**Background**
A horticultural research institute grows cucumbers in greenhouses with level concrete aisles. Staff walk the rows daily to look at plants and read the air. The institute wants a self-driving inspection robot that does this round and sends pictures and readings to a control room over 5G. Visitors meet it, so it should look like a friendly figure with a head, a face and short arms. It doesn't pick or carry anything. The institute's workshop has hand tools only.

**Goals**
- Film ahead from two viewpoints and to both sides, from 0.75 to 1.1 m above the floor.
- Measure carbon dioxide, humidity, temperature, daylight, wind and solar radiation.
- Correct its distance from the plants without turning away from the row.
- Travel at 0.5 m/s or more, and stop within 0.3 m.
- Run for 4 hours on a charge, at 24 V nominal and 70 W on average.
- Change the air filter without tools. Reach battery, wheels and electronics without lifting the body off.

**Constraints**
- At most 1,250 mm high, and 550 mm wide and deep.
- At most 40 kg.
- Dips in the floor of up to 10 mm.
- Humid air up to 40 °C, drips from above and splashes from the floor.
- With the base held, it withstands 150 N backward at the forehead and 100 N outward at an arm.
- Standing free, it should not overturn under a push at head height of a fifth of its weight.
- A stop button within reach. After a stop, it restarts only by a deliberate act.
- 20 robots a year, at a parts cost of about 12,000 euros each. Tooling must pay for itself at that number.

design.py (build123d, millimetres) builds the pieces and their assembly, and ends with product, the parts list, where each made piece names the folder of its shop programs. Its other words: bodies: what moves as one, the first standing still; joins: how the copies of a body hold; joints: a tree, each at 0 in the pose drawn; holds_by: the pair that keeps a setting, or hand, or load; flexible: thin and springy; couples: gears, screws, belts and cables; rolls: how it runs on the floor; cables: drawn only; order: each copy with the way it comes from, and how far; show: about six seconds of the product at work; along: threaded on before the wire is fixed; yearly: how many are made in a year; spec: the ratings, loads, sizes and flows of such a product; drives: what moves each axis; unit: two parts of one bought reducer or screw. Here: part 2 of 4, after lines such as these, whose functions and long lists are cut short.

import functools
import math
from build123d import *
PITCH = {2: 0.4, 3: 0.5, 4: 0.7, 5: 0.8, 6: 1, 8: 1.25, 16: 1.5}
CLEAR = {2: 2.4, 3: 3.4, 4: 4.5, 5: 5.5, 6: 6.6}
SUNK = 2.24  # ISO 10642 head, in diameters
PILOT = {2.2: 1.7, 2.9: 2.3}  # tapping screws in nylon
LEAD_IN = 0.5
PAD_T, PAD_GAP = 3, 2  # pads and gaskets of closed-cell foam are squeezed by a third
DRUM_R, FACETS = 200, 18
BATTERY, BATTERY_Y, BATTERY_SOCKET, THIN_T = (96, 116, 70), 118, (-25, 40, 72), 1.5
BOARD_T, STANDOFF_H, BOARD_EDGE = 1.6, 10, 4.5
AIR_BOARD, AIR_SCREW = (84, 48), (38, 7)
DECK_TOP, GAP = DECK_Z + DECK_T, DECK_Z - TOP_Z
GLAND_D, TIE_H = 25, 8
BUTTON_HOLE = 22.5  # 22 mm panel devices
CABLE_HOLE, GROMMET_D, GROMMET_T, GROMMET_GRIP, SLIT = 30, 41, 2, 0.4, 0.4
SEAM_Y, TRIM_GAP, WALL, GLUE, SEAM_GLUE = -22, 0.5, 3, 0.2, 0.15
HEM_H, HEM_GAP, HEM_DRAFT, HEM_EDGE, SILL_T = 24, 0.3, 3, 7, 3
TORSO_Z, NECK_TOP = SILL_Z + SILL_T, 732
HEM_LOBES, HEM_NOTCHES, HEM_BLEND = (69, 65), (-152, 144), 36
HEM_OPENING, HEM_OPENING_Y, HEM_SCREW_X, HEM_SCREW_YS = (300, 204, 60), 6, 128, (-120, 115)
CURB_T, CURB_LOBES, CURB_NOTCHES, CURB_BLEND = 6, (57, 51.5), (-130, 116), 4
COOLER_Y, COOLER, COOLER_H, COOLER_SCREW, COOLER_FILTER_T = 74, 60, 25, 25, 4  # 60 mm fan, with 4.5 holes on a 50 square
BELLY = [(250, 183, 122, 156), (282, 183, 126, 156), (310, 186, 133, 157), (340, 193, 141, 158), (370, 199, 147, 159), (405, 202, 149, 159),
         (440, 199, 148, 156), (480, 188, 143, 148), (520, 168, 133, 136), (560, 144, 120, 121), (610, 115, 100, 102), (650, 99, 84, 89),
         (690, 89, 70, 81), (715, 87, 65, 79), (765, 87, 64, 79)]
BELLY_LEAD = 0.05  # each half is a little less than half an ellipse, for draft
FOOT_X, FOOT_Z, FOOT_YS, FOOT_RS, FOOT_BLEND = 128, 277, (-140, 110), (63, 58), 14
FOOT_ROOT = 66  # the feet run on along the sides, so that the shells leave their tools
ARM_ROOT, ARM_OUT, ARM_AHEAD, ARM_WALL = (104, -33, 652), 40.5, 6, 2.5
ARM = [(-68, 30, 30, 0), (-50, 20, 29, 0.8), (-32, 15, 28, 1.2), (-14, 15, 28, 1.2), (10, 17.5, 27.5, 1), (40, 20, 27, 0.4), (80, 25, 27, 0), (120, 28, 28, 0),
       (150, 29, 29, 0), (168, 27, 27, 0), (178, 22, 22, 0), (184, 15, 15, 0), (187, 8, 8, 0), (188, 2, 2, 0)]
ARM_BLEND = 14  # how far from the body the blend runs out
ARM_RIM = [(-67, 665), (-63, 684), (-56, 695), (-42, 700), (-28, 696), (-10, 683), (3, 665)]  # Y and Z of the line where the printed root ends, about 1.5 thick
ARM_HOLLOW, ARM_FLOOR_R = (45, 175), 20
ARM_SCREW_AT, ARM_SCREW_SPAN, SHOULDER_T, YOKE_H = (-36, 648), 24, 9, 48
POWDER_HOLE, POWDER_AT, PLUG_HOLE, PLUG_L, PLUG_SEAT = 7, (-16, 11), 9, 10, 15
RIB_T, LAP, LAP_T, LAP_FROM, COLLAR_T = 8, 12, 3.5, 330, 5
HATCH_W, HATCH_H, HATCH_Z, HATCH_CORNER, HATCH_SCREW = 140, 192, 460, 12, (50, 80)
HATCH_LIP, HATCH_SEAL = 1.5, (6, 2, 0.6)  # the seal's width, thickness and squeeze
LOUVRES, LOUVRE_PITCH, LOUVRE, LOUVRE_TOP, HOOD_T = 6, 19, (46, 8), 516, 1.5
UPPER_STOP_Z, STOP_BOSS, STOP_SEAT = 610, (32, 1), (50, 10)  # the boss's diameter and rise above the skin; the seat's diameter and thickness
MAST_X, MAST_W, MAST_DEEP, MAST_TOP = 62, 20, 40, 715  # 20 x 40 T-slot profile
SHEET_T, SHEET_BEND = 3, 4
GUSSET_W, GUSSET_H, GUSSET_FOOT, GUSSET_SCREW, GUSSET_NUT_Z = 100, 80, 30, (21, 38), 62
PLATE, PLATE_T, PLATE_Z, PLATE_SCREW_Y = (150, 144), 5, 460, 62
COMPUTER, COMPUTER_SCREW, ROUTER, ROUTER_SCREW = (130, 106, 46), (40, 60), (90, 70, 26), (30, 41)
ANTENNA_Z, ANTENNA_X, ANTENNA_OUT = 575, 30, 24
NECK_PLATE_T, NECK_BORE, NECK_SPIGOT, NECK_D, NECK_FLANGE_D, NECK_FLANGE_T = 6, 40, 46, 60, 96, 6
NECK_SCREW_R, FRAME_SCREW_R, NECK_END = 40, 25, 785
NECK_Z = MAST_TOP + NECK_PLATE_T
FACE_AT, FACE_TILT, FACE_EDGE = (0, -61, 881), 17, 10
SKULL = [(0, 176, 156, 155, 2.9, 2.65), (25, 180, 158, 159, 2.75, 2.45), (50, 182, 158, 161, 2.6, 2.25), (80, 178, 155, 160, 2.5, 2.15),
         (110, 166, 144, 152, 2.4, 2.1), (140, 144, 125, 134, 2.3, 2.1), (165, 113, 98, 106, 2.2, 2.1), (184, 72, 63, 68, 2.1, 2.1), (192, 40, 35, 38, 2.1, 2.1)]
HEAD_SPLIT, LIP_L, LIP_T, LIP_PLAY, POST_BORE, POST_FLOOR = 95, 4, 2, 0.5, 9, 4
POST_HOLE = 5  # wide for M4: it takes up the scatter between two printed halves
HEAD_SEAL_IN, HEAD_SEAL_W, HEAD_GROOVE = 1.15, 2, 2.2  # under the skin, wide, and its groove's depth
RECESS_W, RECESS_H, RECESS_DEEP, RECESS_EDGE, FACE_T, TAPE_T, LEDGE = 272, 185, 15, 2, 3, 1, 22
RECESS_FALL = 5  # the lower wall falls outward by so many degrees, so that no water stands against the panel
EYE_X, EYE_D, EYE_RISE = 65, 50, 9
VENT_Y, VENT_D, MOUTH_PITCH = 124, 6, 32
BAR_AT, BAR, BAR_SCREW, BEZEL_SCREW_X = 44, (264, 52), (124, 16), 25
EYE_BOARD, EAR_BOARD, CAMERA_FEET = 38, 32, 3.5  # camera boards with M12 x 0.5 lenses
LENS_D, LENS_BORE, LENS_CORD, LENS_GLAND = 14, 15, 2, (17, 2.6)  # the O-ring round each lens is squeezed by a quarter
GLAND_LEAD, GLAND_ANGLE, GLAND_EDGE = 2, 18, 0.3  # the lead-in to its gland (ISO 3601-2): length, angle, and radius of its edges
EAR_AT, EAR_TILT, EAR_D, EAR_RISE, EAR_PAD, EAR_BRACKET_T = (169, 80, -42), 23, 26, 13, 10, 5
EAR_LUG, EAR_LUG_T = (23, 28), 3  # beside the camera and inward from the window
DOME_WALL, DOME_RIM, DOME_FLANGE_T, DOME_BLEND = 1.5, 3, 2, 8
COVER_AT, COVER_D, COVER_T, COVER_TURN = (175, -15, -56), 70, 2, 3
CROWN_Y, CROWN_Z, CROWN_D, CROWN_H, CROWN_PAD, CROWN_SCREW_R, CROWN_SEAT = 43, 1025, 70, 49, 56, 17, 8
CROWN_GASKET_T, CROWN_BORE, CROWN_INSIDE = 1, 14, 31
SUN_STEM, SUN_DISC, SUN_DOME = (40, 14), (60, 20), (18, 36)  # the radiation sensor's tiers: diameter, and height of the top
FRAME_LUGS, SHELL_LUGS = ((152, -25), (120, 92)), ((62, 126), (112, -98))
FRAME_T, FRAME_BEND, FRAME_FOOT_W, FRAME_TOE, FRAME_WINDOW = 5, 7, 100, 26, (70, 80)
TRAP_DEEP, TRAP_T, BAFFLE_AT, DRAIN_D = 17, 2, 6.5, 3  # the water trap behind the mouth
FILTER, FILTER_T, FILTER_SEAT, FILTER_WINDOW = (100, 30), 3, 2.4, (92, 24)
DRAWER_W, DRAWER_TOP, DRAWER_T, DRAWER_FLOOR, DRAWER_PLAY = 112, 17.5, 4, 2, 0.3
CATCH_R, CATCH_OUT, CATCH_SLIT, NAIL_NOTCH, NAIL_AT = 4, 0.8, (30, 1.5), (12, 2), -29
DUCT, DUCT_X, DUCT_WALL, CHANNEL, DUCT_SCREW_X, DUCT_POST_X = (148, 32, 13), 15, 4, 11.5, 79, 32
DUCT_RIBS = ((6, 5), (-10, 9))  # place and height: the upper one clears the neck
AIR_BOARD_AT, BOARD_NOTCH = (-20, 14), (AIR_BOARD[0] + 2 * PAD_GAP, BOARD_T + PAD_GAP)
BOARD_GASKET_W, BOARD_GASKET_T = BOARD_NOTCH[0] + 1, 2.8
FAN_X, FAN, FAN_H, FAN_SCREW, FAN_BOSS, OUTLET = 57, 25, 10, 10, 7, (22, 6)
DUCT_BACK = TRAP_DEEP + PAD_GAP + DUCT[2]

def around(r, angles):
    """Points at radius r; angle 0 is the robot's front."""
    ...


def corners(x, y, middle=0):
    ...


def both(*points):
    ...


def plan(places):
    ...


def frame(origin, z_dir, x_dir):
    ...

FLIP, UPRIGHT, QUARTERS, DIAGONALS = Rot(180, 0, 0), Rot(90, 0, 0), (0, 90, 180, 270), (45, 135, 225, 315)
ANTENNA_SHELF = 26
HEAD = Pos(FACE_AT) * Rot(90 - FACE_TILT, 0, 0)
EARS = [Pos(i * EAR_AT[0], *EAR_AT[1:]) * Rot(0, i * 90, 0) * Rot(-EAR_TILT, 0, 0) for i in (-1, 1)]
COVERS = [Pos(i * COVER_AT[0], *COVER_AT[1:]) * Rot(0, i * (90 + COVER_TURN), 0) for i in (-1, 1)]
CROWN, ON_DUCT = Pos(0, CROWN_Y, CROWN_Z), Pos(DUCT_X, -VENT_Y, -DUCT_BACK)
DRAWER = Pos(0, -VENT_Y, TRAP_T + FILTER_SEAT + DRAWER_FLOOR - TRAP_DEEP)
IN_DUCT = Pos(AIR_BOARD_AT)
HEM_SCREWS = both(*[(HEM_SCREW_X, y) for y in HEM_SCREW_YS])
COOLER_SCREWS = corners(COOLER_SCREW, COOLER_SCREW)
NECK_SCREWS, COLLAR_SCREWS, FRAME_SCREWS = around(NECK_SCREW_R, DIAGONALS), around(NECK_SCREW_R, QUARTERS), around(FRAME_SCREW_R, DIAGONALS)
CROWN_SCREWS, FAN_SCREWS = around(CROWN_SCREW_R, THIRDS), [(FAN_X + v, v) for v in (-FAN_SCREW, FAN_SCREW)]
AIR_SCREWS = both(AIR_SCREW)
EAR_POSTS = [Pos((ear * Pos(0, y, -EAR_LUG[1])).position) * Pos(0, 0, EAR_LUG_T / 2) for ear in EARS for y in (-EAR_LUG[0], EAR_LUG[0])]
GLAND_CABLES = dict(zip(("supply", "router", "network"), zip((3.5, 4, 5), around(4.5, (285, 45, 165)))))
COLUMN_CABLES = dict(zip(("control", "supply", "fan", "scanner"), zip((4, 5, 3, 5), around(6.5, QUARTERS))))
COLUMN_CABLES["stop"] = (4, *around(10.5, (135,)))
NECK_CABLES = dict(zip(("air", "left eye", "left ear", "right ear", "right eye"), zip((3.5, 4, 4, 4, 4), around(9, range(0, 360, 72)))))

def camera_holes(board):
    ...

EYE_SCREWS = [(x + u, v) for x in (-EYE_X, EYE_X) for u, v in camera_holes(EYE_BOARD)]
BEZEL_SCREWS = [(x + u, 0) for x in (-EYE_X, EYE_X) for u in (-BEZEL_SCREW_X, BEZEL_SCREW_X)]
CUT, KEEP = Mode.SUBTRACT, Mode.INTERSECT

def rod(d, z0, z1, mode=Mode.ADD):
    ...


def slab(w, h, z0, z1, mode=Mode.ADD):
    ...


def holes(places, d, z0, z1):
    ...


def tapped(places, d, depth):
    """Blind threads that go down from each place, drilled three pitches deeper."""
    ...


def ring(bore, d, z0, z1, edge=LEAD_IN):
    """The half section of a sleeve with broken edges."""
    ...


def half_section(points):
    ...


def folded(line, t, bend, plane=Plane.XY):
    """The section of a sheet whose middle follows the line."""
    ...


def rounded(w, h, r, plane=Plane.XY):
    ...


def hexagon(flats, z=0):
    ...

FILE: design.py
def grommet(cables):
    """A rubber membrane that is stuck over a cable hole: plugs push through its slits, and it grips each cable clear of the metal."""
    with BuildPart() as membrane:
        with BuildSketch():
            Circle(GROMMET_D / 2)
            Circle(1, mode=CUT)
            for d, (x, y) in cables.values():
                Rectangle(CABLE_HOLE / 2 - 1, SLIT, math.degrees(math.atan2(y, x)), (Align.MIN, Align.CENTER), mode=CUT)
                with Locations((x, y)):
                    Circle((d - GROMMET_GRIP) / 2, mode=CUT)
        extrude(amount=GROMMET_T)
    return membrane.part


def make_column_grommet():
    return grommet(COLUMN_CABLES)


def make_neck_grommet():
    return grommet(NECK_CABLES)


def make_gland():
    with BuildPart() as gland:
        rod(16, -8, 0)
        extrude(hexagon(19), 3.5)
        revolve(half_section([(0, 0), (7.6, 0), (7.6, 5.5), (10.6, 5.5), (10.6, 19), (10, 21), (7.6, 25), (0, 25)]), Axis.Z)
        rod(10, -8, 25, CUT)
    return gland.part


def make_split_gland():
    """Its halves close round the leads once their plugs are through the plate; the slit insert grips each lead in a hole of its own."""
    with BuildPart() as gland:
        rod(GLAND_D, -10, 0)
        extrude(hexagon(30), 4)
        revolve(half_section([(0, 4), (12, 4), (12, 6), (15, 6), (15, 20), (14, 23), (11, 26), (0, 26)]), Axis.Z)
        for d, point in GLAND_CABLES.values():
            holes([point], d, -10, 26)
    return gland.part


def make_cable_tie():
    """Its mount sticks on Z = 0; the lead runs along X."""
    with BuildPart() as tie:
        extrude(rounded(16, 16, 2), TIE_H - 3.5)
        with BuildSketch(Plane.YZ), Locations((0, TIE_H)):
            Circle(4.5)
            Circle(3.2, mode=CUT)
        extrude(amount=2, both=True)
    return tie.part


def make_charge_socket():
    with BuildPart() as socket:
        for d, z0, z1 in ((10, 0, 2), (8, -8, 0), (6.5, -13, -8)):
            rod(d, z0, z1)
        rod(5.6, 2, -7, CUT)
    return socket.part


def make_dust_cap():
    with BuildPart() as cap:
        rod(10, 2, 10)
        fillet(cap.edges().sort_by(Axis.Z)[-1], 3)
        rod(5.7, -3, 2)
    return cap.part


# ================================================================ mast
def t_slot(at, turn):
    half = [(3.1, 0), (3.1, -1.8), (5.5, -1.8), (5.5, -3.4), (2.8, -6.1)]
    spots = [Rot(0, 0, turn) * Pos(x, y) for x, y in half + [(-x, y) for x, y in half[::-1]]]
    return [(round(at[0] + x, 2), round(at[1] + y, 2)) for x, y in plan(spots)]


def mast_outline():
    """Counter-clockwise round the profile, with its six slots."""
    w, h, quarter = MAST_W / 2, MAST_DEEP / 2, MAST_DEEP / 4
    half = [(w - 1, -h), (w, 1 - h), *t_slot((w, -quarter), -90), *t_slot((w, quarter), -90), (w, h - 1), (w - 1, h), *t_slot((0, h), 0)]
    return half + [(-x, -y) for x, y in half]


MAST_VOID = [(-8, -2.7), (-6, -2.7), (-2.8, -6), (2.8, -6), (6, -2.7), (8, -2.7), (8, 2.7), (6, 2.7), (2.8, 6), (-2.8, 6), (-6, 2.7), (-8, 2.7)]
MAST_PORTS, MAST_L, MAST_THREAD = [(0, -MAST_DEEP / 4), (0, MAST_DEEP / 4)], MAST_TOP - DECK_TOP, 14


def make_mast_upright():
    with BuildPart() as upright:
        with BuildSketch():
            Polygon(*mast_outline(), align=None)
            Polygon(*MAST_VOID, align=None, mode=CUT)
            with Locations(*MAST_PORTS):
                Circle((5 - PITCH[5]) / 2, mode=CUT)
        extrude(amount=MAST_L)
        holes(MAST_PORTS, 5, 0, MAST_THREAD)
        holes(MAST_PORTS, 5, MAST_L - MAST_THREAD, MAST_L)
    return upright.part


def make_t_nut():
    half = [(2.9, -0.5), (2.9, -1.8), (5, -1.8), (5, -3.4), (3.4, -5)]
    with BuildPart() as nut:
        with BuildSketch(Plane.XZ):
            Polygon(*half[::-1], *[(-x, z) for x, z in half], align=None)
        extrude(amount=7, both=True)
        rod(5, 0, -5, CUT)
        with Locations((0, 5, -4.6)):  # the sprung ball bears on the slot's floor, and keeps the nut where it is put
            Sphere(1.5)
    return nut.part


GUSSET_LINE = [(SHEET_T / 2, GUSSET_FOOT), (SHEET_T / 2, SHEET_T / 2), (GUSSET_H, SHEET_T / 2)]


def make_mast_gusset():
    with BuildPart() as gusset:
        extrude(folded(GUSSET_LINE, SHEET_T, SHEET_BEND, Plane.YZ), GUSSET_W / 2, both=True)
        with BuildSketch():
            edge = [(GUSSET_W / 2, 0), (GUSSET_W / 2, 22), (MAST_DEEP / 2, GUSSET_H)]
            Polygon(*edge, *[(-x, y) for x, y in edge[::-1]], align=None)
        extrude(amount=GUSSET_FOOT, mode=KEEP)
        holes(both((MAST_DEEP / 4, GUSSET_NUT_Z)), CLEAR[5], 0, SHEET_T)
        holes([Pos(x, 0, GUSSET_SCREW[0]) * Rot(-90, 0, 0) for x in (-GUSSET_SCREW[1], GUSSET_SCREW[1])], CLEAR[5], 0, SHEET_T)
    return gusset.part


ANTENNA_LINE = [(-10, SHEET_T / 2), (ANTENNA_SHELF - SHEET_T / 2, SHEET_T / 2), (ANTENNA_SHELF - SHEET_T / 2, ANTENNA_OUT + 10)]


def make_antenna_bracket():
    with BuildPart() as bracket:
        extrude(folded(ANTENNA_LINE, SHEET_T, SHEET_BEND, Plane.YZ), MAST_X + MAST_W / 2, both=True)
        holes(both((MAST_X, 0)), CLEAR[5], 0, SHEET_T)
        holes([Pos(x, ANTENNA_SHELF, ANTENNA_OUT) * UPRIGHT for x in (-ANTENNA_X, ANTENNA_X)], CLEAR[6], 0, SHEET_T)
    return bracket.part


PLATE_TAPS = {4: corners(*COMPUTER_SCREW), 3: corners(*ROUTER_SCREW)}


def make_equipment_plate():
    with BuildPart() as plate:
        extrude(rounded(*PLATE, 5), PLATE_T)
        for d, points in (*PLATE_TAPS.items(), (CLEAR[5], corners(MAST_X, PLATE_SCREW_Y))):
            holes(points, d, 0, PLATE_T)
    return plate.part


COMPUTER_PORTS = {"left ear": (-45, 1), "left eye": (-27, 1), "air": (0, 1), "right eye": (27, 1), "right ear": (45, 1),
                  "supply": (-24, -1), "control": (-8, -1), "router": (12, -1), "scanner": (48, -1)}
ROUTER_PORTS = {"right antenna": (-16, 1), "left antenna": (16, 1), "network": (-12, -1), "supply": (14, -1)}
PORT_Z, PORT_OUT, UNIT_FOOT_T = 18, 2, 2.5


def boxed_unit(size, screw, d, ports):
    with BuildPart() as unit:
        extrude(rounded(*size[:2], 4), size[2])
        extrude(rounded(2 * screw[0] + 12, 2 * screw[1] + 12, 3), UNIT_FOOT_T)
        holes(corners(*screw), CLEAR[d], 0, UNIT_FOOT_T)
        with Locations(*[(x, end * size[1] / 2) for x, end in ports.values()]):
            slab(13, 2 * PORT_OUT, PORT_Z - 4, PORT_Z + 4)
    return unit.part


def make_computer():
    with BuildPart() as computer:
        add(boxed_unit(COMPUTER, COMPUTER_SCREW, 4, COMPUTER_PORTS))
        with GridLocations(9, 0, 13, 1):  # cooling fins
            slab(6, COMPUTER[1], COMPUTER[2] - 12, COMPUTER[2], CUT)
    return computer.part


def make_router():
    return boxed_unit(ROUTER, ROUTER_SCREW, 3, ROUTER_PORTS)


def make_antenna():
    with BuildPart() as antenna:
        revolve(half_section([(0, -10), (3, -10), (3, 0), (6, 0), (6, 18), (4.5, 22), (4, 78), (2.5, 80), (0, 80)]), Axis.Z)
    return antenna.part


def make_neck_plate():
    with BuildPart() as plate:
        with BuildSketch():
            RectangleRounded(2 * MAST_X + MAST_W, MAST_DEEP, 4)
            Circle(NECK_FLANGE_D / 2 + 2)
        extrude(amount=NECK_PLATE_T)
        for d, points in ((NECK_SPIGOT + 0.3, [(0, 0)]), (5, NECK_SCREWS), (CLEAR[5], corners(MAST_X, MAST_DEEP / 4))):
            holes(points, d, 0, NECK_PLATE_T)
    return plate.part


NECK_L, SPIGOT_L, NECK_THREAD = NECK_END - NECK_Z, 4, 10
NECK = [(NECK_SPIGOT / 2 - LEAD_IN, -SPIGOT_L), (NECK_SPIGOT / 2, LEAD_IN - SPIGOT_L), (NECK_SPIGOT / 2, 0), (NECK_FLANGE_D / 2 - LEAD_IN, 0), (NECK_FLANGE_D / 2, LEAD_IN),
        (NECK_FLANGE_D / 2, NECK_FLANGE_T - LEAD_IN), (NECK_FLANGE_D / 2 - LEAD_IN, NECK_FLANGE_T), (NECK_D / 2 + 2, NECK_FLANGE_T), (NECK_D / 2, NECK_FLANGE_T + 2),
        (NECK_D / 2, NECK_L - LEAD_IN), (NECK_D / 2 - LEAD_IN, NECK_L)]


def make_neck_column():
    bore = NECK_BORE / 2
    with BuildPart() as column:
        revolve(half_section([(bore, LEAD_IN - SPIGOT_L), (bore + LEAD_IN, -SPIGOT_L), *NECK, (bore + LEAD_IN, NECK_L), (bore, NECK_L - LEAD_IN)]), Axis.Z)
        holes(NECK_SCREWS, CLEAR[5], 0, NECK_FLANGE_T)
        holes(COLLAR_SCREWS, 4, 0, NECK_FLANGE_T)
        tapped([(x, y, NECK_L) for x, y in FRAME_SCREWS], 4, NECK_THREAD)
    return column.part


# ================================================================ sculpted bodies
def through(rows, count):
    """Rows at even steps, on smooth curves that pass through the given ones and never overshoot."""
    steps = [math.dist(a[:2], b[:2]) for a, b in zip(rows, rows[1:])]
    rates = [[(v - u) / h for u, v in zip(a, b)] for a, b, h in zip(rows, rows[1:], steps)]
    slopes = [rates[0], *([2 * p * q / (p + q) if p * q > 0 else 0 for p, q in zip(a, b)] for a, b in zip(rates, rates[1:])), rates[-1]]
    out = []
    for i in range(count):
        s, k = i * sum(steps) / (count - 1), 0
        while k < len(steps) - 1 and s > steps[k]:
            s, k = s - steps[k], k + 1
        t, h = s / steps[k], steps[k]
        out.append([(1 + 2 * t) * (1 - t) ** 2 * a + t * (1 - t) ** 2 * h * p + t * t * (3 - 2 * t) * b + t * t * (t - 1) * h * q
                    for a, b, p, q in zip(rows[k], rows[k + 1], slopes[k], slopes[k + 1])])
    return out


def neighbours(rows):
    return zip(rows, [rows[0], *rows], [*rows[1:], rows[-1]])


def belly_rows(wall):
    return [[r[0], *(r[i] - wall * math.hypot(1, (b[i] - a[i]) / (b[0] - a[0])) for i in (1, 2, 3))] for r, a, b in neighbours(through(BELLY, 18))]


def belly_section(side, z, wide, front, back):
    deep = (front if side < 0 else back) / (1 - BELLY_LEAD)
    return Face(Wire(Edge.make_ellipse(wide, deep, Plane((0, SEAM_Y - side * BELLY_LEAD * deep, z)))))


@functools.cache
def belly(side, wall):
    """The pear for the front (-1) or rear (1) shell, wall inside its skin."""
    with BuildPart() as body:
        loft([belly_section(side, *row) for row in belly_rows(wall)])
    return body.part


@functools.cache
def pear(wall):
    """Both halves in one, for what is bonded across their seam."""
    start, sections = math.degrees(math.asin(BELLY_LEAD)), []
    for z, wide, *depths in belly_rows(wall):
        with BuildSketch(Plane.XY.offset(z)) as section:
            with BuildLine():
                for side, deep in zip((-1, 1), (d / (1 - BELLY_LEAD) for d in depths)):
                    EllipticalCenterArc((0, SEAM_Y - side * BELLY_LEAD * deep), wide, deep, start_angle=start + 180 * (side < 0), arc_size=180 - 2 * start)
            make_face()
        sections.append(section.sketch.face())
    with BuildPart() as body:
        loft(sections)
    return body.part


def half_space(side, z0, z1, past=0):
    return Solid.make_box(600, 300, z1 - z0, Plane((-300, SEAM_Y - side * past - 300 * (side < 0), z0)))


@functools.cache
def torso(side, wall):
    """Half the pear with its two feet, a little longer than the shell."""
    reach, toe_r = abs(FOOT_YS[side > 0] - SEAM_Y), FOOT_RS[side > 0] - wall
    with BuildPart() as body:
        add(belly(side, wall))
        for x in (-FOOT_X, FOOT_X):
            plane = Plane((x, SEAM_Y, FOOT_Z), (0, side, 0), (side, 0, 0))
            with BuildSketch(plane):
                with BuildLine():
                    flank = Line((-3, wall - FOOT_ROOT), (reach, -toe_r))
                    toe = TangentArc(flank @ 1, (reach + toe_r, 0), tangent=flank % 1)
                    Polyline(toe @ 1, (-3, 0), flank @ 0)
                make_face()
            revolve(axis=Axis(plane.origin, plane.x_dir))
        add(half_space(side, FOOT_Z + 1, NECK_TOP + 8, 2), mode=KEEP)
        creases = [e for e in body.edges().filter_by(GeomType.BSPLINE) if TORSO_Z < e.center().Z < FOOT_Z + 1.2 * FOOT_ROOT and abs(e.center().Y - SEAM_Y) > 10]
        fillet(creases, FOOT_BLEND + wall)
    return body.part


def on_belly(side, start, way):
    """Where a line from inside leaves the pear, with Z along the normal."""
    point, normal = max(belly(side, 0).find_intersection_points(Axis(start, way)), key=lambda hit: hit[0].dot(Vector(way)))
    return frame(point, normal, Vector(0, 0, 1).cross(normal))


@functools.cache
def shoulder(side):
    return on_belly(-1, (0, *ARM_SCREW_AT), (side, 0, 0))


def arm_screws(side):
    return [shoulder(side) * Pos(0, y, 0) for y in (-ARM_SCREW_SPAN / 2, ARM_SCREW_SPAN / 2)]


@functools.cache
def hatch_screws():
    return [on_belly(1, (x, SEAM_Y, z), (0, 1, 0)) for x, z in corners(*HATCH_SCREW, HATCH_Z)]


@functools.cache
def upper_stop():
    """The flat that the upper stop button sits on."""
    return on_belly(1, (0, SEAM_Y, UPPER_STOP_Z), (0, 1, 0)) * Pos(0, 0, STOP_BOSS[1])


def skull_section(depth, wide, up, down, *full):
    points = []
    for k in range(24, 56):
        c, s = math.cos(math.tau * k / 32), math.sin(math.tau * k / 32)
        r = (abs(c) ** full[s < 0] + abs(s) ** full[s < 0]) ** (-1 / full[s < 0])
        points.append((wide * r * c, (down if s < 0 else up) * r * s, -depth))
    return Face(Wire(Edge.make_spline(points, periodic=True, parameters=list(range(33)))))


@functools.cache
def skull(wall):
    sections = []
    for (depth, wide, up, down, *full), a, b in neighbours(through(SKULL, 14)):
        lean = math.atan2(a[1] - b[1], b[0] - a[0])
        back = wall if depth == 0 else -wall if depth == b[0] else -wall * math.sin(lean)
        sections.append(skull_section(depth + back, *(v - wall * math.cos(lean) for v in (wide, up, down)), *full))
    with BuildPart() as body:
        loft(sections)
        fillet(body.faces().sort_by(Axis.Z)[-1].edges(), FACE_EDGE - wall)
    return body.part


# ================================================================ hem and torso
def hem_outline(z, lobes=HEM_LOBES, notches=HEM_NOTCHES, blend=HEM_BLEND):
    (front, back), (front_r, back_r) = FOOT_YS, lobes
    lean = math.asin((front_r - back_r) / (back - front))
    flank = [(FOOT_X + r * math.cos(lean), y + r * math.sin(lean)) for y, r in zip(FOOT_YS, lobes)]
    with BuildSketch(Plane.XY.offset(z)) as outline:
        half = [(FOOT_X, notches[0]), *flank, (FOOT_X, notches[1])]
        Polygon(*half, *[(-x, y) for x, y in half[::-1]], align=None)
        for y, r in zip(FOOT_YS, lobes):
            with Locations(*both((FOOT_X, y))):
                Circle(r)
        fillet([v for v in outline.vertices() if round(v.Y) in notches], blend)
    return outline.sketch


def hem_body(wall, past=0):
    """The hem as a solid, wall inside its skin, and past its rim."""
    with BuildPart() as body:
        rim = hem_outline(HEM_H + past).face().outer_wire().offset_2d(past * math.tan(math.radians(HEM_DRAFT)) - wall) if wall else hem_outline(HEM_H).face().outer_wire()
        extrude(Face(rim), HEM_H + past - wall, (0, 0, -1), taper=HEM_DRAFT)
        fillet(body.faces().sort_by(Axis.Z)[0].edges(), HEM_EDGE - wall)
    return body.part


def make_hem():
    with BuildPart() as hem:
        add(hem_body(0))
        add(hem_body(WALL, 1), mode=CUT)
        split(bisect_by=Plane.XY.offset(HEM_H - HEM_GAP), keep=Keep.BOTTOM)  # the sill lies on the spacers, and its overhang gives to a rim that is trimmed high
        extrude(Pos(0, HEM_OPENING_Y) * rounded(*HEM_OPENING), WALL, mode=CUT)
        holes(HEM_SCREWS, CLEAR[5], 0, WALL)
    return hem.part


def hem_plate(outline, t):
    with BuildPart() as plate:
        extrude(outline, t, (0, 0, 1))
        extrude(Pos(0, HEM_OPENING_Y) * rounded(*HEM_OPENING), t, mode=CUT)
        holes(HEM_SCREWS, CLEAR[5], 0, t)
    return plate.part


def make_sill():
    return hem_plate(hem_outline(0), SILL_T)


def make_curb():
    """It stands inside the torso's lower edge: its lobes centre the four feet, and water that runs under the edge runs out again."""
    return hem_plate(hem_outline(0, CURB_LOBES, CURB_NOTCHES, CURB_BLEND), CURB_T)


# The torso's halves are bonded to each other and to the laps behind their seam, then filled and painted as one shell.
def make_torso_front():
    with BuildPart() as shell:
        add(torso(-1, 0))
        add(half_space(-1, TORSO_Z + TRIM_GAP, NECK_TOP, -SEAM_GLUE / 2), mode=KEEP)
        add(torso(-1, WALL), mode=CUT)
        holes(arm_screws(-1) + arm_screws(1), CLEAR[5], -2 * WALL, WALL)
    return shell.part


ON_HATCH = Plane((0, 0, HATCH_Z), (-1, 0, 0), (0, 1, 0))
INSERT_DEEP = WALL + 1


def hatch_prism(inset):
    """Straight out of the back, inset from the hatch's opening."""
    return Solid.extrude(rounded(HATCH_W - 2 * inset, HATCH_H - 2 * inset, max(HATCH_CORNER - inset, 3), ON_HATCH).face(), (0, DRUM_R, 0))


def back_layer(prism, outer, inner):
    """What a prism holds of the back between two depths under its skin."""
    return (prism & belly(1, outer)) - belly(1, inner)


def make_torso_rear():
    with BuildPart() as shell:
        add(torso(1, 0))
        add(half_space(1, TORSO_Z + TRIM_GAP, NECK_TOP, -SEAM_GLUE / 2), mode=KEEP)
        add(torso(1, WALL), mode=CUT)
        add(hatch_prism(0), mode=CUT)
        holes([upper_stop()], STOP_BOSS[0] + 2 * GLUE, WALL, -3 * WALL)
    return shell.part


def make_hatch():
    """The cooling air leaves by its louvres, each under a hood that is open below."""
    w, h = LOUVRE
    louvres = [on_belly(1, (x, SEAM_Y, LOUVRE_TOP - k * LOUVRE_PITCH), (0, 1, 0)) for k in range(LOUVRES) for x in (-w / 2 - 4, w / 2 + 4)]
    with BuildPart() as hood:
        with BuildSketch(Plane.YZ):
            Polygon((-h / 2 - 2, -0.5), (-h / 2 - 2, h), (-h / 2, h), (h / 2 + 4, -0.5), (h / 2 + 4, -WALL + 0.5), (-h / 2 - 2, -WALL + 0.5), align=None)
        extrude(amount=w / 2 + HOOD_T, both=True)
    with BuildPart() as vent:
        with BuildSketch(Plane.YZ):
            Polygon((-h / 2, -2 * WALL), (-h / 2, -1), (-h / 2 - 3, 0.5), (-h / 2 - 3, h - HOOD_T), (-h / 2 - 0.5, h - HOOD_T), (h / 2, 0), (h / 2, -2 * WALL), align=None)
        extrude(amount=w / 2, both=True)
    with BuildPart() as hatch:
        add(back_layer(hatch_prism(HATCH_LIP + TRIM_GAP), 0, WALL + GLUE))
        with Locations(*louvres):
            add(hood.part)
            add(vent.part, mode=CUT)
        with Locations(*[p * Pos(0, 0, -0.1) for p in hatch_screws()]):
            CounterSinkHole(CLEAR[3] / 2, SUNK * 3 / 2, 2 * WALL, 90)
    return hatch.part


SEAL_INSET, SEAL_FLOOR = HATCH_LIP + 2, WALL + GLUE + HATCH_SEAL[1] - HATCH_SEAL[2]


def make_hatch_frame():
    """It is bonded behind the opening, which its lip enters; the hatch lies on its ledge and its seal."""
    with BuildPart() as hatch_frame:
        add(back_layer(hatch_prism(-LAP), WALL + GLUE, WALL + RIB_T))
        add(back_layer(hatch_prism(GLUE) - hatch_prism(HATCH_LIP), 0.5, WALL + 2))
        add((hatch_prism(SEAL_INSET - 0.5) - hatch_prism(SEAL_INSET + HATCH_SEAL[0] + 0.5)) - belly(1, SEAL_FLOOR), mode=CUT)
        extrude(rounded(HATCH_W - 28, 2 * HATCH_SCREW[1] - 14, 6, ON_HATCH), DRUM_R, mode=CUT)
        holes(hatch_screws(), 4, 0, -WALL - RIB_T - 2)
    return hatch_frame.part


def make_hatch_seal():
    with BuildPart() as seal:
        add(back_layer(hatch_prism(SEAL_INSET) - hatch_prism(SEAL_INSET + HATCH_SEAL[0]), SEAL_FLOOR - HATCH_SEAL[1], SEAL_FLOOR))
    return seal.part


def make_stop_seat():
    """It is bonded behind the rear shell, and its boss passes the skin: the upper stop button and its nut each find a flat."""
    d, t = STOP_SEAT
    with BuildPart() as seat:
        with Locations(upper_stop()):
            rod(d, 0, -t)
        add(belly(1, WALL + GLUE), mode=KEEP)
        with Locations(upper_stop()):
            rod(STOP_BOSS[0], 0, -t)
            rod(BUTTON_HOLE, 0, -t, CUT)
    return seat.part


YOKE_FROM, YOKE_TO = ARM_SCREW_AT[1] - YOKE_H / 2, ARM_SCREW_AT[1] + YOKE_H / 2


@functools.cache
def make_left_lap():
    with BuildPart() as lap:
        with Locations((DRUM_R, SEAM_Y)):
            slab(2 * DRUM_R, 2 * LAP, LAP_FROM, YOKE_FROM - GLUE)
        add(pear(WALL + GLUE), mode=KEEP)
        add(pear(WALL + LAP_T), mode=CUT)
    return lap.part


def mirrored(left):
    with BuildPart() as right:
        add(left)
        mirror(about=Plane.YZ, mode=Mode.REPLACE)
    return right.part


def make_right_lap():
    return mirrored(make_left_lap())


def make_neck_collar():
    """It laps the seam at the neck, shuts the torso's warm air off from the head, and hangs the shell on the neck column, which it fits."""
    seat, bore = NECK_TOP - COLLAR_T, NECK_D / 2 + 0.3
    with BuildPart() as collar:
        slab(2 * DRUM_R, 2 * DRUM_R, YOKE_TO + GLUE, seat)
        add(pear(WALL + LAP_T), mode=CUT)
        slab(2 * DRUM_R, 2 * DRUM_R, seat, NECK_TOP)
        add(pear(WALL + GLUE), mode=KEEP)
        add(Pos(0, SEAM_Y, seat) * revolve(half_section([(0, 0), (bore + 2.5, 0), (bore, 2.5), (bore, COLLAR_T), (0, COLLAR_T)]), Axis.Z, mode=Mode.PRIVATE), mode=CUT)
        with Locations((0, SEAM_Y, seat)):
            holes(COLLAR_SCREWS, CLEAR[4], 0, COLLAR_T)
            holes(NECK_SCREWS, 10.5, 0, 3.5)  # room for the heads of the column's screws
    return collar.part


ARM_AXIS = Pos(ARM_ROOT) * Rot(0, 180 - ARM_OUT, 0) * Rot(ARM_AHEAD, 0, 0)
ARM_WIDEST, BELLY_STEPS = ARM[8], through(BELLY, 200)
ARM_INSERT = 1  # how far the inserts stand off the shell


def arm_section(s, thick, deep):
    return Face(Wire(Edge.make_ellipse(thick, deep, Plane(ARM_AXIS).offset(s))))


def blended(point, widening):
    """The nearer a point of the arm lies to the body, the further the blend draws it round the body."""
    low, high = next((a, b) for a, b in zip(BELLY_STEPS, BELLY_STEPS[1:]) if b[0] > point.Z)
    _, wide, deep, _ = (a + (b - a) * (point.Z - low[0]) / (high[0] - low[0]) for a, b in zip(low, high))
    u, v = point.X / wide, (point.Y - SEAM_Y) / deep
    r, angle = math.hypot(u, v), math.atan2(v, u)
    angle += widening * (point.Y - ARM_ROOT[1]) / deep / (1 + 2 * math.exp(3 * (r - 1) * wide / ARM_BLEND))
    return wide * r * math.cos(angle), SEAM_Y + deep * r * math.sin(angle), point.Z


@functools.cache
def arm_body():
    outlines = []
    for s, thick, deep, widening in through(ARM, 50):
        points = [blended((ARM_AXIS * Pos(-thick * v, deep * u, s)).position, widening) for u, v in around(1, range(0, 360, 10))]
        outlines.append(Wire(Edge.make_spline(points, periodic=True, parameters=list(range(len(points) + 1)))))
    return Solid.make_loft(outlines)


def behind_seam():
    """The room in which the rear shell slides in under the arm's root."""
    with BuildPart() as room:
        with BuildSketch(Plane.XZ.offset(-SEAM_Y)):
            with BuildLine():
                flank = Spline(*[(wide, z) for z, wide, *_ in belly_rows(-0.8)])
                Polyline(flank @ 1, (0, (flank @ 1).Y), (0, (flank @ 0).Y), flank @ 0)
            make_face()
        extrude(amount=-60)
    return room.part


def above_rim():
    """The room in which the shoulder's blend is too thin to print, and is faired with sealant."""
    with BuildPart() as room:
        with BuildSketch(Plane.YZ):
            with BuildLine():
                rim = Spline(*ARM_RIM)
                Polyline(rim @ 1, ((rim @ 1).X, NECK_TOP), ((rim @ 0).X, NECK_TOP), rim @ 0)
            make_face()
        extrude(amount=DRUM_R, dir=(1, 0, 0))
    return room.part

@functools.cache
def make_left_arm():
    """Its root is bonded and screwed to the body. Its powder holes are plugged, and the hand drains at its lowest point."""
    start, floor = ARM_HOLLOW
    hollow = [(s, thick - ARM_WALL, deep - ARM_WALL) for s, thick, deep, *_ in through(ARM, 40) if start < s < floor - 10]
    with BuildPart() as arm:
        add(arm_body())
        loft([arm_section(*row) for row in (*hollow, (floor, ARM_FLOOR_R, ARM_FLOOR_R))], mode=CUT)
        with Locations(*[ARM_AXIS * Pos(0, y) for y in POWDER_AT]):  # air goes in by one, and the powder out by the other
            rod(POWDER_HOLE, PLUG_SEAT, start + 20, CUT)
            rod(PLUG_HOLE, ARM[1][0], PLUG_SEAT, CUT)
        holes([(ARM_AXIS * Pos(ARM_FLOOR_R - 0.5, 0, floor - 0.5)).position], DRAIN_D, 3, -15)
        add(belly(-1, -GLUE), mode=CUT)
        add(behind_seam(), mode=CUT)
        add(above_rim(), mode=CUT)
        holes(arm_screws(1), 6, -WALL, ARM_INSERT + 12)
    return arm.part


def make_right_arm():
    return mirrored(make_left_arm())


def make_arm_plug():
    with BuildPart() as plug:
        rod(PLUG_HOLE - 2 * GLUE, 0, PLUG_L)
        chamfer(plug.edges().filter_by(GeomType.CIRCLE), LEAD_IN)
    return plug.part


@functools.cache
def make_left_root_filler():
    """It fills the wedge between the arm's root and the rear shell, runs the shoulder out into the neck, and is faired and painted with them."""
    with BuildPart() as filler:
        add(arm_body())
        add(behind_seam() + above_rim(), mode=KEEP)
        add(pear(0), mode=CUT)
    return filler.part


def make_right_root_filler():
    return mirrored(make_left_root_filler())


def make_shoulder_yoke():
    """An arch that is bonded into the chest, laps the seam and ties both arms' screws together."""
    with BuildPart() as yoke:
        add(half_space(-1, YOKE_FROM, YOKE_TO, LAP))
        add(pear(WALL + RIB_T), mode=CUT)
        for side in (-1, 1):
            extrude(rounded(18, ARM_SCREW_SPAN + 18, 6, Plane(shoulder(side)).offset(-SHOULDER_T)), SHOULDER_T)
        add(pear(WALL + GLUE), mode=KEEP)
        holes(arm_screws(-1) + arm_screws(1), CLEAR[5], -2 * SHOULDER_T, 0)
        holes(arm_screws(-1) + arm_screws(1), 12, -2 * SHOULDER_T, -SHOULDER_T)
    return yoke.part


# ================================================================ head
FLOOR_AT = RECESS_DEEP + FACE_T + TAPE_T
MOUTH = [((k - 1.5) * MOUTH_PITCH, -VENT_Y) for k in range(4)]
CROWN_IN_HEAD = HEAD.inverse() * CROWN
RECESS_SLOPE = math.tan(math.radians(FACE_TILT + RECESS_FALL))
FACE_RISE = RECESS_SLOPE * FLOOR_AT / 2  # the lower wall climbs by so much from its middle to the recess's floor
CATCHES = both((DRAWER_W / 2 + CATCH_OUT - CATCH_R, 0))


def neck_opening():
    """The neck's outline with room all round."""
    _, wide, front, back = BELLY[-2]
    with BuildPart() as opening:
        with BuildSketch(Plane.XY.offset(NECK_TOP - 50)):
            with BuildLine():
                for deep, start in ((back, 0), (front + 4, 180)):
                    EllipticalCenterArc((0, SEAM_Y + 2), wide + 2, deep, start_angle=start, arc_size=180)
            make_face()
        extrude(amount=53)
    return HEAD.inverse() * opening.part


def seam_band(outer, inner, z0, z1, lowest=-DRUM_R):
    """A ring between two depths under the head's skin, from z0 to z1 before its seam."""
    return (skull(outer) & Solid.make_box(2 * DRUM_R, 2 * DRUM_R, z1 - z0, Plane((-DRUM_R, lowest, z0 - HEAD_SPLIT)))) - skull(inner)


def face_outline(inset, r, rise=FACE_RISE, z=0):
    return Pos(0, rise / 2, z) * rounded(RECESS_W - 2 * inset, RECESS_H - rise - 2 * inset, r)


def recess(wall, start):
    with BuildPart() as body:
        loft([face_outline(-wall, 2 + wall, RECESS_SLOPE * depth - FACE_RISE, -depth) for depth in (start, FLOOR_AT + wall)], ruled=True)
    return body.part


def water_trap():
    """What comes in by the mouth strikes the baffle and drips out at the chin; the air goes round it to the filter's drawer. Beside it lies the fan's well."""
    top, low, back = DRAWER_TOP + WALL, -40, TRAP_T - TRAP_DEEP
    with BuildPart() as trap:
        with Locations((DUCT_X, low)):
            slab(DUCT[0], 2 * (top - low), -1, -TRAP_DEEP)
        with Locations((0, low)):
            slab(DRAWER_W - 8, FILTER_WINDOW[1] - 2 * low, -1, back + 1, CUT)
        slab(DRAWER_W, 2 * VENT_D, -BAFFLE_AT, -BAFFLE_AT - THIN_T)
        slab(*FILTER_WINDOW, back + 1, -TRAP_DEEP, CUT)
        with Locations((DUCT_X + FAN_X, 0)):
            slab(FAN + 1, FAN + 1, -1, -TRAP_DEEP, CUT)
            with Locations((0, low)):
                slab(FAN + 1, -2 * low, -1, back, CUT)
            with Locations((0, top)):  # the gasket shuts the fan's lead into this notch
                slab(2, top, 3 - TRAP_DEEP, -TRAP_DEEP, CUT)
    return Pos(0, -VENT_Y) * trap.part


def drawer_slot():
    """Its back leans in, and squeezes the felt as the drawer goes home."""
    deep, top = DRAWER_FLOOR + FILTER_SEAT, DRAWER_TOP + DRAWER_PLAY
    with BuildPart() as slot:
        with BuildSketch(Plane.YZ):
            Polygon((top, 0), (-40, 0), (-40, -deep - 1), (-FILTER[1] / 2, -deep), (top, -deep), align=None)
        extrude(amount=DRAWER_W / 2 + DRAWER_PLAY, both=True)
        with Locations(*CATCHES):
            rod(2 * CATCH_R + DRAWER_PLAY, 0, -deep)
        with Locations((0, NAIL_AT)):  # the trap's drain, and the way to the drawer's notch
            slab(NAIL_NOTCH[0], 20, 0, NAIL_NOTCH[1] + 0.5)
    return DRAWER * slot.part


def make_head_front():
    lugs = both(*FRAME_LUGS, *SHELL_LUGS)
    with BuildPart() as inside:
        for x, y in lugs:
            with BuildSketch(Plane.XY.offset(-HEAD_SPLIT)), Locations((x, y)):
                Circle(6)
                Rectangle(40, 8, math.degrees(math.atan2(y, x)), (Align.MIN, Align.CENTER))
            extrude(amount=12)
        with Locations(*EARS):
            slab(EAR_BOARD + 4, EAR_BOARD + 4, -EAR_PAD, 5)
        with Locations(*COVERS):
            rod(COVER_D + 6, -COVER_T - WALL, 10)
        add(water_trap())
        add(skull(WALL / 2), mode=KEEP)
    with BuildPart() as lip:  # a rim for the seal's groove, and a lip that leads the rear half's upper edge
        add(seam_band(WALL / 2, WALL + LIP_PLAY + LIP_T, 0, LIP_L))
        add(seam_band(WALL + LIP_PLAY, WALL + LIP_PLAY + LIP_T, -LIP_L, 0, 0))
    with BuildPart() as room:
        add(skull(WALL))
        holes([CROWN_IN_HEAD], CROWN_PAD, 0, -CROWN_INSIDE)
    with BuildPart() as shell:
        add(skull(0))
        with Locations(CROWN_IN_HEAD):  # the crown's pad stands proud of the roof all round, so that no water lies against the gasket
            rod(CROWN_PAD, 0, -CROWN_INSIDE)
        add(room.part, mode=CUT)
        split(bisect_by=Plane.XY.offset(-HEAD_SPLIT))
        with Locations(CROWN_IN_HEAD):
            rod(CROWN_PAD - 2 * WALL - 4, -CROWN_SEAT, -CROWN_INSIDE - 10, CUT)
            rod(CROWN_BORE, 0, -CROWN_SEAT, CUT)
            holes(CROWN_SCREWS, CLEAR[4], 0, -CROWN_SEAT)
        add(lip.part)
        add(neck_opening(), mode=CUT)
        add(inside.part)
        add(seam_band(HEAD_SEAL_IN - SEAM_GLUE, HEAD_SEAL_IN + HEAD_SEAL_W + SEAM_GLUE, -1, HEAD_GROOVE), mode=CUT)
        # face recess, with the posts of the ear brackets and the camera bar
        add(recess(WALL, 1))
        for post_top in EAR_POSTS:
            with Locations(post_top):
                rod(8, 0, -1 - post_top.position.Z)
        add(recess(0, -1), mode=CUT)
        fillet(shell.faces().sort_by(Axis.Z)[-1].inner_wires()[0].edges(), RECESS_EDGE)
        extrude(rounded(RECESS_W - 2 * LEDGE, RECESS_H - 2 * LEDGE, 10), -BAR_AT, mode=CUT)
        with Locations(*corners(*BAR_SCREW)):
            rod(11, -FLOOR_AT - 1, -BAR_AT)
            rod(5, 10 - BAR_AT, -BAR_AT, CUT)
        with Locations((DUCT_X, -VENT_Y)), Locations(*both((DUCT_SCREW_X, 0))):
            rod(8, -1, WALL - DUCT_BACK)
            rod(PILOT[2.9], 14 - DUCT_BACK, WALL - DUCT_BACK, CUT)
        holes([(0, VENT_Y), *MOUTH], VENT_D, 0, -WALL)
        add(drawer_slot(), mode=CUT)
        with Locations((DUCT_X + FAN_X, -VENT_Y - FAN, TRAP_T - TRAP_DEEP + 0.5)):  # the air leaves under the cheek
            slab(OUTLET[0], FAN, 0, OUTLET[1], CUT)
        holes(EAR_POSTS, PILOT[2.9], 0, 9)
        holes(lugs, 5, -HEAD_SPLIT, 10 - HEAD_SPLIT)
        with Locations(*EARS):
            rod(EAR_D + 0.4, 5, -EAR_PAD, CUT)
            rod(EAR_D + 2 * DOME_RIM + 0.4, DOME_FLANGE_T - EAR_PAD, -EAR_PAD, CUT)
        holes(COVERS, COVER_D + 0.6, -COVER_T, 15)
    return shell.part


def make_head_rear():
    lugs = both(*SHELL_LUGS)
    with BuildPart() as posts:
        with Locations(*lugs):
            rod(14, -HEAD_SPLIT, -SKULL[-1][0])
        add(skull(WALL / 2), mode=KEEP)
    with BuildPart() as shell:
        add(skull(0))
        add(skull(WALL), mode=CUT)
        split(bisect_by=Plane.XY.offset(-HEAD_SPLIT), keep=Keep.BOTTOM)
        add(posts.part)
        add(neck_opening(), mode=CUT)
        holes(lugs, POST_HOLE, -HEAD_SPLIT, -HEAD_SPLIT - POST_FLOOR)
        holes(lugs, POST_BORE, -HEAD_SPLIT - POST_FLOOR, -SKULL[-1][0])
    return shell.part


def make_head_seal():
    """It lies in the front half's groove, from one side of the neck over the top to the other."""
    with BuildPart() as seal:
        add(seam_band(HEAD_SEAL_IN, HEAD_SEAL_IN + HEAD_SEAL_W, HEAD_GROOVE - PAD_T, HEAD_GROOVE))
        add(neck_opening(), mode=CUT)
    return seal.part


def make_face_panel():
    with BuildPart() as panel:
        extrude(face_outline(0.5, 2), FACE_T)
        holes(both((EYE_X, 0)), EYE_D + 0.4, 0, FACE_T)
    return panel.part


def make_face_gasket():  # foam tape
    with BuildPart() as gasket:
        extrude(face_outline(1, 2), TAPE_T)
        extrude(face_outline(13, 6), TAPE_T, mode=CUT)
    return gasket.part


# diameter, rise of the cap, and length of the skirt between cap and flange
DOMES = {"eye": (EYE_D, EYE_RISE, FACE_T), "ear": (EAR_D, EAR_RISE, EAR_PAD - DOME_FLANGE_T)}


def dome(d, rise, skirt):
    foot = -skirt - DOME_FLANGE_T
    with BuildPart() as window:
        rod(d + 2 * DOME_RIM, -skirt, foot)
        for wall, mode in ((0, Mode.ADD), (DOME_WALL, CUT)):
            r, top = d / 2 - wall, rise - wall
            with BuildSketch(Plane.XZ) as half:
                with BuildLine():
                    TangentArc((0, top), (r, 0), tangent=(1, 0))
                    Polyline((r, 0), (r, foot), (0, foot), (0, top))
                make_face()
                if wall and top < r:
                    fillet(half.vertices().sort_by_distance((r, 0))[0], DOME_BLEND)
            revolve(axis=Axis.Z, mode=mode)
    return window.part


def make_eye_window():
    return dome(*DOMES["eye"])


def make_ear_window():
    return dome(*DOMES["ear"])


def window_tape(d):
    with BuildPart() as tape:
        rod(d + 2 * DOME_RIM, 0, TAPE_T)
        rod(d - 2 * DOME_WALL, 0, TAPE_T, CUT)
    return tape.part


def make_eye_tape():  # foam tape
    return window_tape(EYE_D)


def make_ear_tape():  # foam tape
    return window_tape(EAR_D)


def make_lens_ring():
    with BuildPart() as o_ring:
        Torus((LENS_D + LENS_CORD) / 2, LENS_CORD / 2)
    return o_ring.part


def lens_gland():
    """The O-ring's room, behind a lead-in whose mouth is wider than the free ring."""
    r, deep = LENS_GLAND[0] / 2, GLAND_LEAD + LENS_GLAND[1]
    mouth = r + GLAND_LEAD * math.tan(math.radians(GLAND_ANGLE))
    with BuildPart() as gland:
        with BuildSketch(Plane.XZ) as half:
            Polygon((0, -1), (mouth + 1, -1), (mouth + 1, 0), (mouth, 0), (r, GLAND_LEAD), (r, deep), (0, deep), align=None)
            fillet([half.vertices().sort_by_distance(corner)[0] for corner in ((mouth, 0), (r, GLAND_LEAD))], GLAND_EDGE)
        revolve(axis=Axis.Z)
    return gland.part


def make_eye_bezel():
    """A light trap round the lens. Taped to the window and sealed on the lens, it shuts dry air in, and ties the face panel to the camera bar."""
    r, rim = EYE_D / 2, BAR_AT - FLOOR_AT
    seat = rim - DOME_FLANGE_T
    with BuildPart() as bezel:
        revolve(half_section([(LENS_BORE / 2, 0), (r + 6, 0), (r + 6, rim), (r + 4, rim), (r + 4, seat), (r - 2, seat), (LENS_BORE / 2, seat - 8)]), Axis.Z)
        add(lens_gland(), mode=CUT)
        holes(both((BEZEL_SCREW_X, 0)), PILOT[2.9], 0, 9)
        holes(camera_holes(EYE_BOARD), 3, 0, 2)  # room for the tips of the camera's screws
    return bezel.part


def camera(board, lens):
    """Z = 0 is the face that its four feet stand on; the lens looks along Z."""
    with BuildPart() as module:
        slab(board + 1, board + 1, -CAMERA_FEET, -CAMERA_FEET - BOARD_T)
        with Locations(*camera_holes(board)):
            rod(4.5, 0, -CAMERA_FEET)
        slab(18, 18, -CAMERA_FEET, -0.5)
        rod(LENS_D, -1, lens)
        chamfer(module.edges().sort_by(Axis.Z)[-1], 1)
        slab(10, 6, -CAMERA_FEET - BOARD_T, -CAMERA_FEET - BOARD_T - 4)  # USB socket
        holes(camera_holes(board), 2.4, 0, -CAMERA_FEET - BOARD_T)
    return module.part


def make_eye_camera():
    return camera(EYE_BOARD, 27)


def make_ear_camera():
    return camera(EAR_BOARD, 20)


def make_ear_bracket():
    """The camera is screwed to it on the bench. Its spigot enters the window, whose flange is taped to it, and its lugs are screwed down from the head's open side."""
    lugs = [Pos(0, y, EAR_PAD + EAR_BRACKET_T - EAR_LUG[1]) * Rot(0, 90, 0) for y in (-EAR_LUG[0], EAR_LUG[0])]
    with BuildPart() as bracket:
        extrude(rounded(EAR_BOARD + 3, EAR_BOARD + 3, 3), EAR_BRACKET_T)
        slab(EAR_LUG_T, 2 * EAR_LUG[0] + 10, 0, EAR_BRACKET_T)
        with GridLocations(0, 2 * EAR_LUG[0], 1, 2):
            slab(EAR_LUG_T, 10, 0, lugs[0].position.Z - 5)
        rod(EAR_D + 2 * DOME_RIM + 0.4, EAR_BRACKET_T - TAPE_T, EAR_BRACKET_T, CUT)
        revolve(half_section(ring(LENS_BORE, EAR_D - 2 * DOME_WALL - 0.5, 0, EAR_BRACKET_T + 2)), Axis.Z)
        rod(LENS_BORE, 0, EAR_BRACKET_T, CUT)
        add(lens_gland(), mode=CUT)
        holes(camera_holes(EAR_BOARD), PILOT[2.2], 0, EAR_BRACKET_T)
        holes(lugs, CLEAR[3], -EAR_LUG_T, EAR_LUG_T)
    return bracket.part


def make_ear_cover():
    with BuildPart() as cover:
        rod(COVER_D, 0, COVER_T)
    return cover.part


def make_camera_bar():
    with BuildPart() as bar:
        extrude(rounded(*BAR, 5), SHEET_T)
        extrude(rounded(50, 26, 8), SHEET_T, mode=CUT)
        for d, points in ((LENS_BORE, both((EYE_X, 0))), (2, EYE_SCREWS), (3.2, BEZEL_SCREWS), (CLEAR[4], corners(*BAR_SCREW))):
            holes(points, d, 0, SHEET_T)
    return bar.part


ON_NECK = Pos(0, SEAM_Y, NECK_END)
FRAME_FACE = ON_NECK.inverse() * HEAD * Pos(0, 0, -HEAD_SPLIT)


def frame_line():
    """The head frame's middle line: its foot lies on the neck, its plate in the head's parting."""
    middle = (FRAME_FACE * Pos(0, 0, -FRAME_T / 2)).position
    top = (FRAME_FACE * Pos(0, FRAME_LUGS[1][1] + 9, -FRAME_T / 2)).position
    knee = middle.Y - (middle.Z - FRAME_T / 2) * math.tan(math.radians(FACE_TILT))
    return [(-FRAME_TOE, FRAME_T / 2), (knee, FRAME_T / 2), (top.Y, top.Z)]


FRAME_HOLES = [FRAME_FACE * Pos(p) for p in both(*FRAME_LUGS)] + [Pos(x, y, FRAME_T) for x, y in FRAME_SCREWS]


def make_head_frame():
    (low_x, low_y), (high_x, high_y) = FRAME_LUGS
    half = [(FRAME_FOOT_W / 2, low_y - 25), (low_x + 9, low_y - 9), (low_x + 9, low_y + 9), (high_x + 9, high_y + 9)]
    with BuildPart() as head_frame:
        extrude(folded(frame_line(), FRAME_T, FRAME_BEND, Plane.YZ), FRAME_FOOT_W / 2, both=True)
        with BuildSketch(Plane(FRAME_FACE)) as web:
            Polygon(*half, *[(-x, y) for x, y in half[::-1]], align=None)
            fillet(web.vertices().filter_by(lambda v: abs(v.X) > FRAME_FOOT_W), 6)
        extrude(amount=-FRAME_T)
        with BuildSketch(Plane(FRAME_FACE)), Locations(*both((FRAME_WINDOW[0], (low_y + high_y) / 2))):
            RectangleRounded(*FRAME_WINDOW, 14)
        extrude(amount=-FRAME_T, mode=CUT)
        holes(FRAME_HOLES, CLEAR[4], 0, -FRAME_T)
        rod(CABLE_HOLE, 0, FRAME_T, CUT)
    return head_frame.part


# The fan draws all the air through the filter, round one end of the partition and along the air board's tongue, humidity sensor first,
# and blows it out under the cheek. Three gaskets shut this way off from the head, whose cameras keep it dry by their warmth.
DUCT_SCREWS = both((DUCT_SCREW_X, 0))


def make_air_duct():
    w, h, deep = DUCT
    with BuildPart() as duct:
        extrude(rounded(w, h, 3), deep)
        with Locations(IN_DUCT * Pos(0, 0, BOARD_T)), Locations(*AIR_SCREWS):
            with Locations((0, -2)):
                slab(7, 2 * AIR_SCREW[1], 0, 9)
            rod(PILOT[2.2], 0, 7, CUT)
        with Locations(*DUCT_SCREWS):  # ears and post stop the cover at its gasket's squeeze
            slab(9, 10, -PAD_GAP, 0)
            slab(10, 10, 0, WALL)
        slab(w - 2 * DUCT_WALL, h - 2 * DUCT_WALL, 0, CHANNEL, CUT)
        with Locations((DUCT_POST_X, 0)):
            rod(7, -PAD_GAP, deep)
            rod(PILOT[2.9], -PAD_GAP, 7, CUT)
        with Locations(*FAN_SCREWS):
            rod(5.5, deep - FAN_BOSS, deep)
            rod(PILOT[2.2], deep - FAN_BOSS, deep, CUT)
        holes([(FAN_X, 0)], FAN - 3, CHANNEL, deep)
        with Locations((9 - FILTER_WINDOW[0] / 2 - DUCT_X, 0)):
            slab(18, FILTER_WINDOW[1], CHANNEL, deep, CUT)
        with Locations(IN_DUCT):
            slab(BOARD_NOTCH[0], DUCT_WALL, 0, BOARD_NOTCH[1], CUT)
        holes(DUCT_SCREWS, 3.2, -PAD_GAP, WALL)
    return duct.part


def make_duct_cover():
    w, h, _ = DUCT
    with BuildPart() as cover:
        extrude(rounded(w, h, 3), -WALL)
        extrude(rounded(2 * DUCT_SCREW_X + 10, h - 2 * DUCT_WALL, 3), -WALL)
        for y, high in DUCT_RIBS:
            with Locations((0, y)):
                slab(w + 2 * DUCT_WALL, WALL, -WALL, -WALL - high)
        holes([*DUCT_SCREWS, (DUCT_POST_X, 0)], 3.2, 0, -WALL)
    return cover.part


def make_duct_gasket():
    with BuildPart() as gasket:
        extrude(rounded(*DUCT[:2], 3), PAD_T)
        extrude(Pos(-DUCT_X, 0) * rounded(*FILTER_WINDOW, 1), PAD_T, mode=CUT)
        extrude(Pos(FAN_X, 0) * rounded(FAN, FAN, 2), PAD_T, mode=CUT)
    return gasket.part


def make_cover_gasket():
    w, h, _ = DUCT
    with BuildPart() as gasket:
        extrude(rounded(w, h, 3), PAD_T)
        extrude(rounded(w - 2 * DUCT_WALL, h - 2 * DUCT_WALL, 1), PAD_T, mode=CUT)
    return gasket.part


def make_board_gasket():
    """It lines the duct's notch, round the face and both edges of the air board; the cover's gasket lies on the board's back."""
    with BuildPart() as gasket:
        with BuildSketch():
            Rectangle(BOARD_GASKET_W, BOARD_NOTCH[1], align=(Align.CENTER, Align.MIN))
            Rectangle(BOARD_GASKET_W - 2 * BOARD_GASKET_T, BOARD_NOTCH[1] - BOARD_GASKET_T, align=(Align.CENTER, Align.MIN), mode=CUT)
        extrude(amount=DUCT_WALL)
    return gasket.part


def make_air_filter():
    with BuildPart() as felt:
        extrude(rounded(*FILTER, 2), FILTER_T)
    return felt.part


def make_filter_drawer():
    """It ends flush with the underside of the chin, and is drawn out by its notch. A slit makes a spring of each side, whose bump holds it in."""
    slit_l, slit_w = CATCH_SLIT
    with BuildPart() as drawer:
        with BuildSketch():
            with Locations((0, DRAWER_TOP)):
                RectangleRounded(DRAWER_W, 60, 2, align=(Align.CENTER, Align.MAX))
            with Locations(*CATCHES):
                Circle(CATCH_R)
            with Locations(*both((DRAWER_W / 2 - THIN_T - slit_w / 2, 0))):
                SlotOverall(slit_l, slit_w, 90, mode=CUT)
            RectangleRounded(*FILTER_WINDOW, 2, mode=CUT)
        extrude(amount=-DRAWER_T)
        extrude(rounded(*FILTER, 2, Plane.XY.offset(-DRAWER_FLOOR)), -FILTER_T, mode=CUT)
        with Locations((0, NAIL_AT)):
            slab(*NAIL_NOTCH, 0, -DRAWER_FLOOR, CUT)
        add(DRAWER.inverse() * skull(0), mode=KEEP)
    return drawer.part


def axial_fan(size, deep, screws, hole):
    with BuildPart() as fan:
        extrude(rounded(size, size, 2), -deep)
        rod(size - 2, 0, -deep, CUT)
        rod(0.44 * size, -1, -deep)
        with PolarLocations(0.32 * size, 5), Locations(Pos(0, 0, -deep / 2) * Rot(35, 0, 0)):
            Box(0.32 * size, 0.28 * size, 0.8)
        holes(screws, hole, 0, -deep)
    return fan.part


def make_fan():
    return axial_fan(FAN, FAN_H, corners(FAN_SCREW, FAN_SCREW), 2.6)


def make_cooling_fan():
    return axial_fan(COOLER, COOLER_H, COOLER_SCREWS, CLEAR[4])


def make_fan_filter():
    """A guard with a filter mat that pulls out sideways."""
    with BuildPart() as guard:
        extrude(rounded(COOLER, COOLER, 2), COOLER_FILTER_T)
        with BuildSketch():
            with GridLocations(6, 0, 9, 1):
                Rectangle(4.5, COOLER)
            Circle(COOLER / 2 - 2, mode=KEEP)
        extrude(amount=COOLER_FILTER_T, mode=CUT)
        holes(COOLER_SCREWS, CLEAR[4], 0, COOLER_FILTER_T)
    return guard.part


def make_light_sensor():
    with BuildPart() as sensor:
        rod(VENT_D - 0.4, -0.5, -WALL)
        rod(9, -WALL, -WALL - 8)
    return sensor.part


def make_crown_gasket():
    with BuildPart() as gasket:
        rod(CROWN_PAD, 0, CROWN_GASKET_T)
        rod(CROWN_BORE, 0, CROWN_GASKET_T, CUT)
        holes(CROWN_SCREWS, CLEAR[4], 0, CROWN_GASKET_T)
    return gasket.part


def make_crown_sensor():
    r, slot = CROWN_D / 2, (11, 22)
    with BuildPart() as sensor:
        revolve(half_section([(0, -6), (5, -6), (5, 0), (CROWN_PAD / 2, 0), (r - 1, 6), (r - 1, slot[0] - 2), (r - 4, slot[0]), (18, slot[0]), (18, slot[1]),
                              (r - 2, slot[1]), (r, slot[1] + 2), (r, CROWN_H), (0, CROWN_H)]), Axis.Z)
        fillet(sensor.faces().sort_by(Axis.Z)[-1].edges(), 5)
        with PolarLocations(r - 7, 10):
            slab(6, 3, slot[0] - 1, slot[1] + 1)
        holes(CROWN_SCREWS, 4, 0, 9)
    return sensor.part


def make_radiation_sensor():
    (stem, under), (disc, top), (knob, tip) = SUN_STEM, SUN_DISC, SUN_DOME
    with BuildPart() as sensor:
        revolve(half_section([(0, 0), (stem / 2 + 3, 0), (stem / 2, 3), (stem / 2, under), (disc / 2, under), (disc / 2, top - 2), (disc / 2 - 2, top),
                              (knob / 2 + 3, top + 3), (knob / 2, top + 6), (knob / 2, tip), (0, tip)]), Axis.Z)
        fillet(sensor.faces().sort_by(Axis.Z)[-1].edges(), knob / 2 - 2)
    return sensor.part


# ================================================================ standard parts
def shank(d, length):
    tip = 0.6 * PITCH[d]
    return [(0, -length), (d / 2 - tip, -length), (d / 2, tip - length)]


def make_button_screw(d, length):
    head, high = 1.9 * d, 0.55 * d
    with BuildPart() as screw:
        with BuildSketch(Plane.XZ):
            with BuildLine():
                Polyline((0.4 * d, high), (0, high), *shank(d, length), (d / 2, 0), (head / 2, 0), (head / 2, 0.08 * d))
                RadiusArc((0.4 * d, high), (head / 2, 0.08 * d), d)
            make_face()
        revolve(axis=Axis.Z)
        extrude(hexagon({3: 2, 4: 2.5, 5: 3}[d], high), -0.35 * d, mode=CUT)
    return screw.part


def make_cap_screw(d, length):
    head = {2: 3.8, 3: 5.5, 4: 7, 5: 8.5, 6: 10}[d]
    with BuildPart() as screw:
        revolve(half_section([*shank(d, length), (d / 2, 0), (head / 2, 0), (head / 2, 0.9 * d), (head / 2 - 0.1 * d, d), (0, d)]), Axis.Z)
        extrude(hexagon(d - 0.5 - 0.5 * (d > 3), d), -0.55 * d, mode=CUT)
    return screw.part
